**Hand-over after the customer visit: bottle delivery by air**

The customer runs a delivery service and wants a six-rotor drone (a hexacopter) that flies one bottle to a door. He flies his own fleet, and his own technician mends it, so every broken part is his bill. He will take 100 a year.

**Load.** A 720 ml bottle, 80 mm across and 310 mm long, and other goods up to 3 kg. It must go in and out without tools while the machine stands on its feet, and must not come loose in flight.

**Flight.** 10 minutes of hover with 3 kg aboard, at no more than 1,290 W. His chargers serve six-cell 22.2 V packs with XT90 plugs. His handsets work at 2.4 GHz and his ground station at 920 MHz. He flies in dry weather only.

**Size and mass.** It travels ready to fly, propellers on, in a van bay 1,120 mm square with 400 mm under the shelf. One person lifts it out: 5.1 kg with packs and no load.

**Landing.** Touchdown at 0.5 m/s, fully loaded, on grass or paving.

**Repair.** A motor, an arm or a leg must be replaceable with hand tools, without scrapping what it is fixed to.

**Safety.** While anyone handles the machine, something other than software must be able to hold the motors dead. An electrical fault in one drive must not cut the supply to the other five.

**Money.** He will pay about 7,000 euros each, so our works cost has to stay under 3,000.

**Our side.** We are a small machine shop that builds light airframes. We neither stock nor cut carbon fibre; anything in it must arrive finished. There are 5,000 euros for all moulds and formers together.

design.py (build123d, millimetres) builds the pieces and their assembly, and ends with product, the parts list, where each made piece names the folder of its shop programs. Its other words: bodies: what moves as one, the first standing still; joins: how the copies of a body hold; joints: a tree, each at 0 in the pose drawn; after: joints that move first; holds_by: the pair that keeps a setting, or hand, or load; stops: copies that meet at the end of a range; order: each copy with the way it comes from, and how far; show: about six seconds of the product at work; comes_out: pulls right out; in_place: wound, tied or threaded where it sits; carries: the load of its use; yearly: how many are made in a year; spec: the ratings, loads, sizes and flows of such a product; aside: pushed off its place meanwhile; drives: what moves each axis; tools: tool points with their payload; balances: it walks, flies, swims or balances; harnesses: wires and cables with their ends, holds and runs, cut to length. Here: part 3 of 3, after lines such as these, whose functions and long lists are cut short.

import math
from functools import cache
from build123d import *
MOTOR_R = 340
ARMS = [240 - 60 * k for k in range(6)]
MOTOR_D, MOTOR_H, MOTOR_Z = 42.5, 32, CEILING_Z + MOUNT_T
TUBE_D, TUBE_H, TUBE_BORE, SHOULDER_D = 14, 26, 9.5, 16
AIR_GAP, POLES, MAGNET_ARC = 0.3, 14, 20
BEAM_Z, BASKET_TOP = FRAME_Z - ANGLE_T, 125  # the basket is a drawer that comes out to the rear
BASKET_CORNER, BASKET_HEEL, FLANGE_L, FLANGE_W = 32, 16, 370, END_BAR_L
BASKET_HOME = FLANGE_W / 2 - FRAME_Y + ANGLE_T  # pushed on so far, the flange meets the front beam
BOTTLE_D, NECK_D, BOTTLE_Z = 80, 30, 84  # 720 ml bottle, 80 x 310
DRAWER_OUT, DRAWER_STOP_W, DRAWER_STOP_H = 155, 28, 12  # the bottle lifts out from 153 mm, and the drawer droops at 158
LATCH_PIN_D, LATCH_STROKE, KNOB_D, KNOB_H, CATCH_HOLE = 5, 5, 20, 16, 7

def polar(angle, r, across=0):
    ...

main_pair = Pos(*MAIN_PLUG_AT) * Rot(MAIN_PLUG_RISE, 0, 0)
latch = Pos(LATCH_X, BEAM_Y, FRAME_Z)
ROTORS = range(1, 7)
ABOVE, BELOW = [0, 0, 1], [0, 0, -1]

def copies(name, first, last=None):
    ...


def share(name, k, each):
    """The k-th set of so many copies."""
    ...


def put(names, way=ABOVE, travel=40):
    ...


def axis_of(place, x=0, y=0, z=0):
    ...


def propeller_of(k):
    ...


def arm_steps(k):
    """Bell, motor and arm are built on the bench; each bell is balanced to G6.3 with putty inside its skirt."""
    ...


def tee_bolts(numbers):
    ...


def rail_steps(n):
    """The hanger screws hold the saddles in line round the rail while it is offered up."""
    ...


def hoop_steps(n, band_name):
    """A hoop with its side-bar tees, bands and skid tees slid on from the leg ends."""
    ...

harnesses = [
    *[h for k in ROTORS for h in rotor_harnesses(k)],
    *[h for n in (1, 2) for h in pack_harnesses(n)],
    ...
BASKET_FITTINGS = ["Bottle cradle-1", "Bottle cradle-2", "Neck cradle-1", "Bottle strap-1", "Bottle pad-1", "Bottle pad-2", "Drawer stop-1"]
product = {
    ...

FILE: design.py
    # Screws in tapped metal go in with medium thread locker, which is not listed
    "joins": [
        *[join for k in ROTORS for join in (
            [f"Flux ring-{k}", f"Bell cap-{k}", "glue"], [f"Motor shaft-{k}", f"Bell cap-{k}", "press"], [f"Stator core-{k}", f"Motor base-{k}", "glue"],
            *[[c, f"Flux ring-{k}", "glue"] for c in share("Magnet", k, POLES)],
            *[[c, f"Motor base-{k}", "glue"] for c in share("Bearing outer", k, 2)],
            *[[c, f"Motor shaft-{k}", "press"] for c in share("Bearing inner", k, 2)],  # a push fit, between spacer and clip
            *[[c, f"Propeller adapter-{k}", "glue"] for c in share("Drive pin", k, 2)],
            *[[c, f"Arm-{k}", "glue"] for c in share("Arm plug", k, 2)],
            [f"Arm pin-{k}", f"Arm saddle-{2 * k - 1}", "press"], [f"Arm pin-{6 + k}", f"Arm saddle-{12 + k}", "press"],
            *[[c, f"Arm-{k}", "clamp"] for c in share("Arm clamp", k, 2) + share("Arm saddle", k, 2) + [f"Arm saddle-{12 + k}", f"Tip cap-{k}"]],
            [f"Speed controller-{k}", "Bottom plate-1", "glue"], [f"Controller tie-{k}", f"Speed controller-{k}", "tie"], [f"Controller tie-{k}", f"Phase socket-{k}", "tie"])],  # the glue is foam tape
        *[join for n in range(4) for join in (
            [f"Tee-{n + 1}", f"Skid-{n % 2 + 1}", "clamp"], [f"Tee-{n + 1}", f"Leg hoop-{n // 2 + 1}", "clamp"],
            [f"Tee-{n + 5}", f"Rail-{n % 2 + 3}", "clamp"], [f"Tee-{n + 5}", f"Leg hoop-{n // 2 + 1}", "clamp"],
            *[[f"{half}-{n + 1}", c, "clamp"] for half in ("Leg bracket", "Leg bracket cap") for c in (f"Rail-{n % 2 + 1}", f"Leg hoop-{n // 2 + 1}")],
            *[[f"{half}-{n + first}", f"Rail-{n % 2 + 3}", "clamp"] for half in ("Rail saddle", "Rail clamp") for first in (1, 5)],
            *[[f"Rail saddle-{n + first}", f"Rail-{n % 2 + 1}", "clamp"] for first in (9, 13)],
            *[[c, "Bottom plate-1", "press"] for c in share("Hanger nut", n + 1, 2)],
            [f"Skid cap-{n + 1}", f"Skid-{n % 2 + 1}", "press"],
            [f"{('Front', 'Rear')[n // 2]} leg band-{n % 2 + 1}", f"Leg hoop-{n // 2 + 1}", "glue"],
            [f"Fence pad-{n + 1}", f"Pack fence-{n + 1}", "glue"],
            [f"Damper-{n + 1}", "Top plate-1", "snap"], [f"Damper-{n + 1}", "Damper plate-1", "snap"])],
        *[[c, "Basket-1", "glue"] for c in ("Sign panel-1", *BASKET_FITTINGS)],
        *[[c, "Battery deck-1", "glue"] for c in ("Grip pad-1", "Grip pad-2", "Receiver-1")],  # double-sided tape
        *[[c, f"Battery pack-{n}", "tie"] for n in (1, 2) for c in share("Pack strap", n, 2)],  # closed by hook and loop
        *[join for n in (1, 2) for join in ([f"Pack socket-{n}", "Battery board-1", "solder"], [f"Pack plug-{n}", f"Pack socket-{n}", "press"],  # sprung contacts, parted by hand
                                           [f"Radio tie-{n}", "Arm-5", "tie"], [f"Radio tie-{n}", "Telemetry radio-1", "tie"])],
        ["Socket tie-1", "Main socket-1", "tie"], ["Socket tie-1", "Socket rest-1", "tie"], ["Main plug-1", "Main socket-1", "press"],  # sprung contacts, parted by hand
        ["Radio saddle-1", "Telemetry radio-1", "glue"], ["Status lamp-1", "Top plate-1", "glue"],  # double-sided tape
    ],
    "joints": [
        *[{"name": f"rotor {k}", "type": "hinge", "on": "frame", "moves": f"rotor {k}", "at": [*polar(ARMS[k - 1], MOTOR_R), MOTOR_Z + TUBE_H / 2], "axis": ABOVE if k % 2 else BELOW} for k in ROTORS],
        {"name": "latch", "type": "slide", "on": "frame", "moves": "latch", "at": list(latch.position), "axis": ABOVE, "range": [0, LATCH_STROKE]},
        {"name": "basket", "type": "slide", "on": "frame", "moves": "basket", "at": [0, 0, BASKET_TOP], "axis": [0, 1, 0], "range": [BASKET_HOME, FLANGE_W],
         "after": {"latch": LATCH_STROKE}, "comes_out": True, "holds_by": ["Latch pin-1", "Basket-1"]}],
    "stops": [{"joint": "basket", "at": BASKET_HOME, "between": ["Basket-1", "Front beam-1"]}],
    # 450 rpm/V is 0.021 N m an ampere: rated 14 A, peak 28 A. Hovering takes 0.23 N m with a full bottle (7.1 kg) and 0.29 N m at 6,100 rpm with 3 kg (8.9 kg);
    # full thrust, 23 N, takes 0.46 N m at 7,800 rpm
    "drives": [{"joint": f"rotor {k}", "by": [f"Stator core-{k}", f"Flux ring-{k}"], "rated": 0.3, "peak": 0.6, "speed": 46800} for k in ROTORS],
    "tools": [{"on": "Basket-1", "at": [0, 0, BOTTLE_Z], "payload_kg": 3}],
    "carries": [{"on": ["Basket-1"], "newtons": 30}],
    "balances": True,
    "harnesses": harnesses,
    "order": [
        {"put": ["Bottom plate-1"]}, put(copies("Hanger nut", 1, 8)), put(["Feed grommet-1", "Receiver grommet-1"]),
        put(copies("Arm saddle", 1, 12)), put(copies("Saddle screw", 1, 24), BELOW), put(copies("Arm pin", 1, 6)),
        {"group": "distribution board", "steps": [{"put": ["Distribution board-1"]}]},
        put(copies("Board spacer", 1, 4)), put("@distribution board"), put(copies("Board screw", 1, 4), BELOW), put(copies("Board nut", 1, 4)),
        put(copies("Speed controller", 1, 6)), put(copies("Phase socket", 1, 6)), {"put": copies("Controller tie", 1, 6), "in_place": "tied"},
        *[step for k in ROTORS for step in arm_steps(k)],
        {"group": "autopilot mount", "steps": [{"put": ["Damper plate-1"]}, put(copies("Post", 5, 8)), put(copies("Autopilot screw", 1, 4), BELOW)]},
        {"group": "top", "steps": [
            {"put": ["Top plate-1"]}, put(copies("Damper", 1, 4)), put(copies("Window grommet", 1, 6)), put(copies("Cover post", 1, 4)), put(copies("Cover screw", 1, 4), BELOW),
            put("Mast foot-1"), put(copies("Mast screw", 1, 2), BELOW), put("Status lamp-1", BELOW)]},
        put("@top"), put(copies("Top plate screw", 1, 24)),
        *rail_steps(1), *rail_steps(2),
        hoop_steps(1, "Front leg band"), hoop_steps(2, "Rear leg band"),
        {"group": "landing gear", "steps": [
            {"put": ["@hoop 1"]}, put(copies("Rail", 3, 4), [0, 1, 0]), put("@hoop 2", [0, 1, 0]), put(copies("Skid", 1, 2), [0, -1, 0], 450),
            put(copies("Skid cap", 1, 2), [0, -1, 0]), put(copies("Skid cap", 3, 4), [0, 1, 0]), *tee_bolts(range(1, 9))]},
        put(copies("Leg bracket", 1, 2), [0, -1, 0]), put(copies("Leg bracket", 3, 4), [0, 1, 0]),
        put("@landing gear", BELOW), put(copies("Leg bracket cap", 1, 4), BELOW), put(copies("Bracket screw", 1, 8), BELOW),
        {"group": "carrier frame", "steps": [
            {"put": ["Front beam-1"]}, put(copies("End bar", 1, 2), BELOW), put("Rear beam-1"),
            put(copies("Corner screw", 1, 4), BELOW), put(copies("Corner nut", 1, 4)), put(copies("Post", 1, 4)), put(copies("Deck screw", 1, 4), BELOW),
            put(["Latch body-1", "Latch pin-1"]), put("Latch nut-1", BELOW), put("Arming button-1", [0, -1, 0]), put("Button nut-1", [0, 1, 0]),
            put(copies("Runner", 1, 2), BELOW), put(copies("Runner screw", 1, 4), BELOW), put(copies("Runner nut", 1, 4))]},
        put(copies("Rail clamp", 1, 4), travel=20), put(copies("Rail saddle", 1, 4), BELOW), put("@carrier frame", BELOW), put(copies("Rail screw", 1, 8), BELOW),
        {"group": "deck", "steps": [
            {"put": ["Battery deck-1"]}, put(copies("Grip pad", 1, 2)), put(copies("Board spacer", 5, 8)),
            put(copies("Pack fence", 1, 4)), put(copies("Fence screw", 1, 8)), put(copies("Fence nut", 1, 8), BELOW), put(copies("Fence pad", 1, 4)),
            put("Socket rest-1"), put(copies("Rest screw", 1, 2)), put(copies("Rest nut", 1, 2), BELOW),
            {"group": "battery board", "steps": [{"put": ["Battery board-1"]}, put(copies("Pack socket", 1, 2))]}, put("@battery board"),
            put("Main socket-1"), {"put": ["Socket tie-1"], "in_place": "tied"},
            put(copies("Board screw", 5, 8), BELOW), put(copies("Board nut", 5, 8)), put("Receiver-1")]},
        put(copies("Rail saddle", 5, 8), travel=20), {"put": ["@deck"], "path": [[0, 0, 8], [460, 0, 0]]},
        put(copies("Rail clamp", 5, 8), BELOW), put(copies("Rail screw", 9, 16), travel=25), put(copies("Deck screw", 5, 8), travel=20), put("Main plug-1", axis_of(main_pair, y=1), 12),
        put("@autopilot mount", travel=60), put("Autopilot board-1"), put(copies("Autopilot screw", 5, 8)),
        {"group": "antenna", "steps": [{"put": ["Satellite receiver-1"]}, put("Antenna seat-1", BELOW), put(copies("Mast screw", 3, 4), BELOW)]},
        put("Mast-1"), put("@antenna"), put(copies("Mast grub screw", 1, 2), [1, 0, 0], 15),
        put("Radio saddle-1", BELOW), put("Telemetry radio-1", BELOW), {"put": copies("Radio tie", 1, 2), "in_place": "tied"}, put("Whip antenna-1", BELOW, 15),
        {"put": ["Cover-1"], "path": [[0, 0, 22], [0, 12, 0], [0, 0, 26], [0, 20, 0], [0, 0, 50]]}, put(copies("Cover screw", 5, 8), travel=15),
        {"group": "basket", "steps": [{"put": ["Basket-1"]}, put(BASKET_FITTINGS, travel=110), put("Sign panel-1", [0, -1, 0])]},
        {**put("@basket", [0, 1, 0], 260), "aside": {"Latch pin-1": [0, 0, LATCH_STROKE]}},
        *[{"put": [f"Battery pack-{n}", *share("Pack end pad", n, 2)], "path": [[0, 0, 14], [0, 240, 0]]} for n in (1, 2)],
        {"put": copies("Pack strap", 1, 4), "in_place": "threaded"}, put(copies("Pack plug", 1, 2), [0, -1, 0], 20),
        put([propeller_of(k) for k in ROTORS]), put(copies("Propeller washer", 1, 6)), put(copies("Propeller nut", 1, 6)),
    ],
    "show": [*[{"move": {f"rotor {k}": 360 * n for k, n in zip(ROTORS, turns)}, "seconds": seconds, "steady": True}
               for turns, seconds in (((1, 1, 1, 1, 1, 1), 0.7), ((5, 5, 5, 5, 5, 5), 1.1), ((9, 7, 9, 7, 9, 7), 0.9), ((11, 10, 13, 11, 12, 9), 0.9), ((13, 12, 15, 13, 14, 11), 0.9))],
             *[{"move": move, "seconds": seconds} for move, seconds in (({"latch": LATCH_STROKE}, 0.3), ({"basket": DRAWER_OUT}, 0.9), ({"basket": 0}, 0.8), ({"latch": 0}, 0.2))]],
    "spec": {"grams": 5100, "size": [None, None, 360], "volts": 22.2, "watts": 1290, "run_hours": 0.17},
}
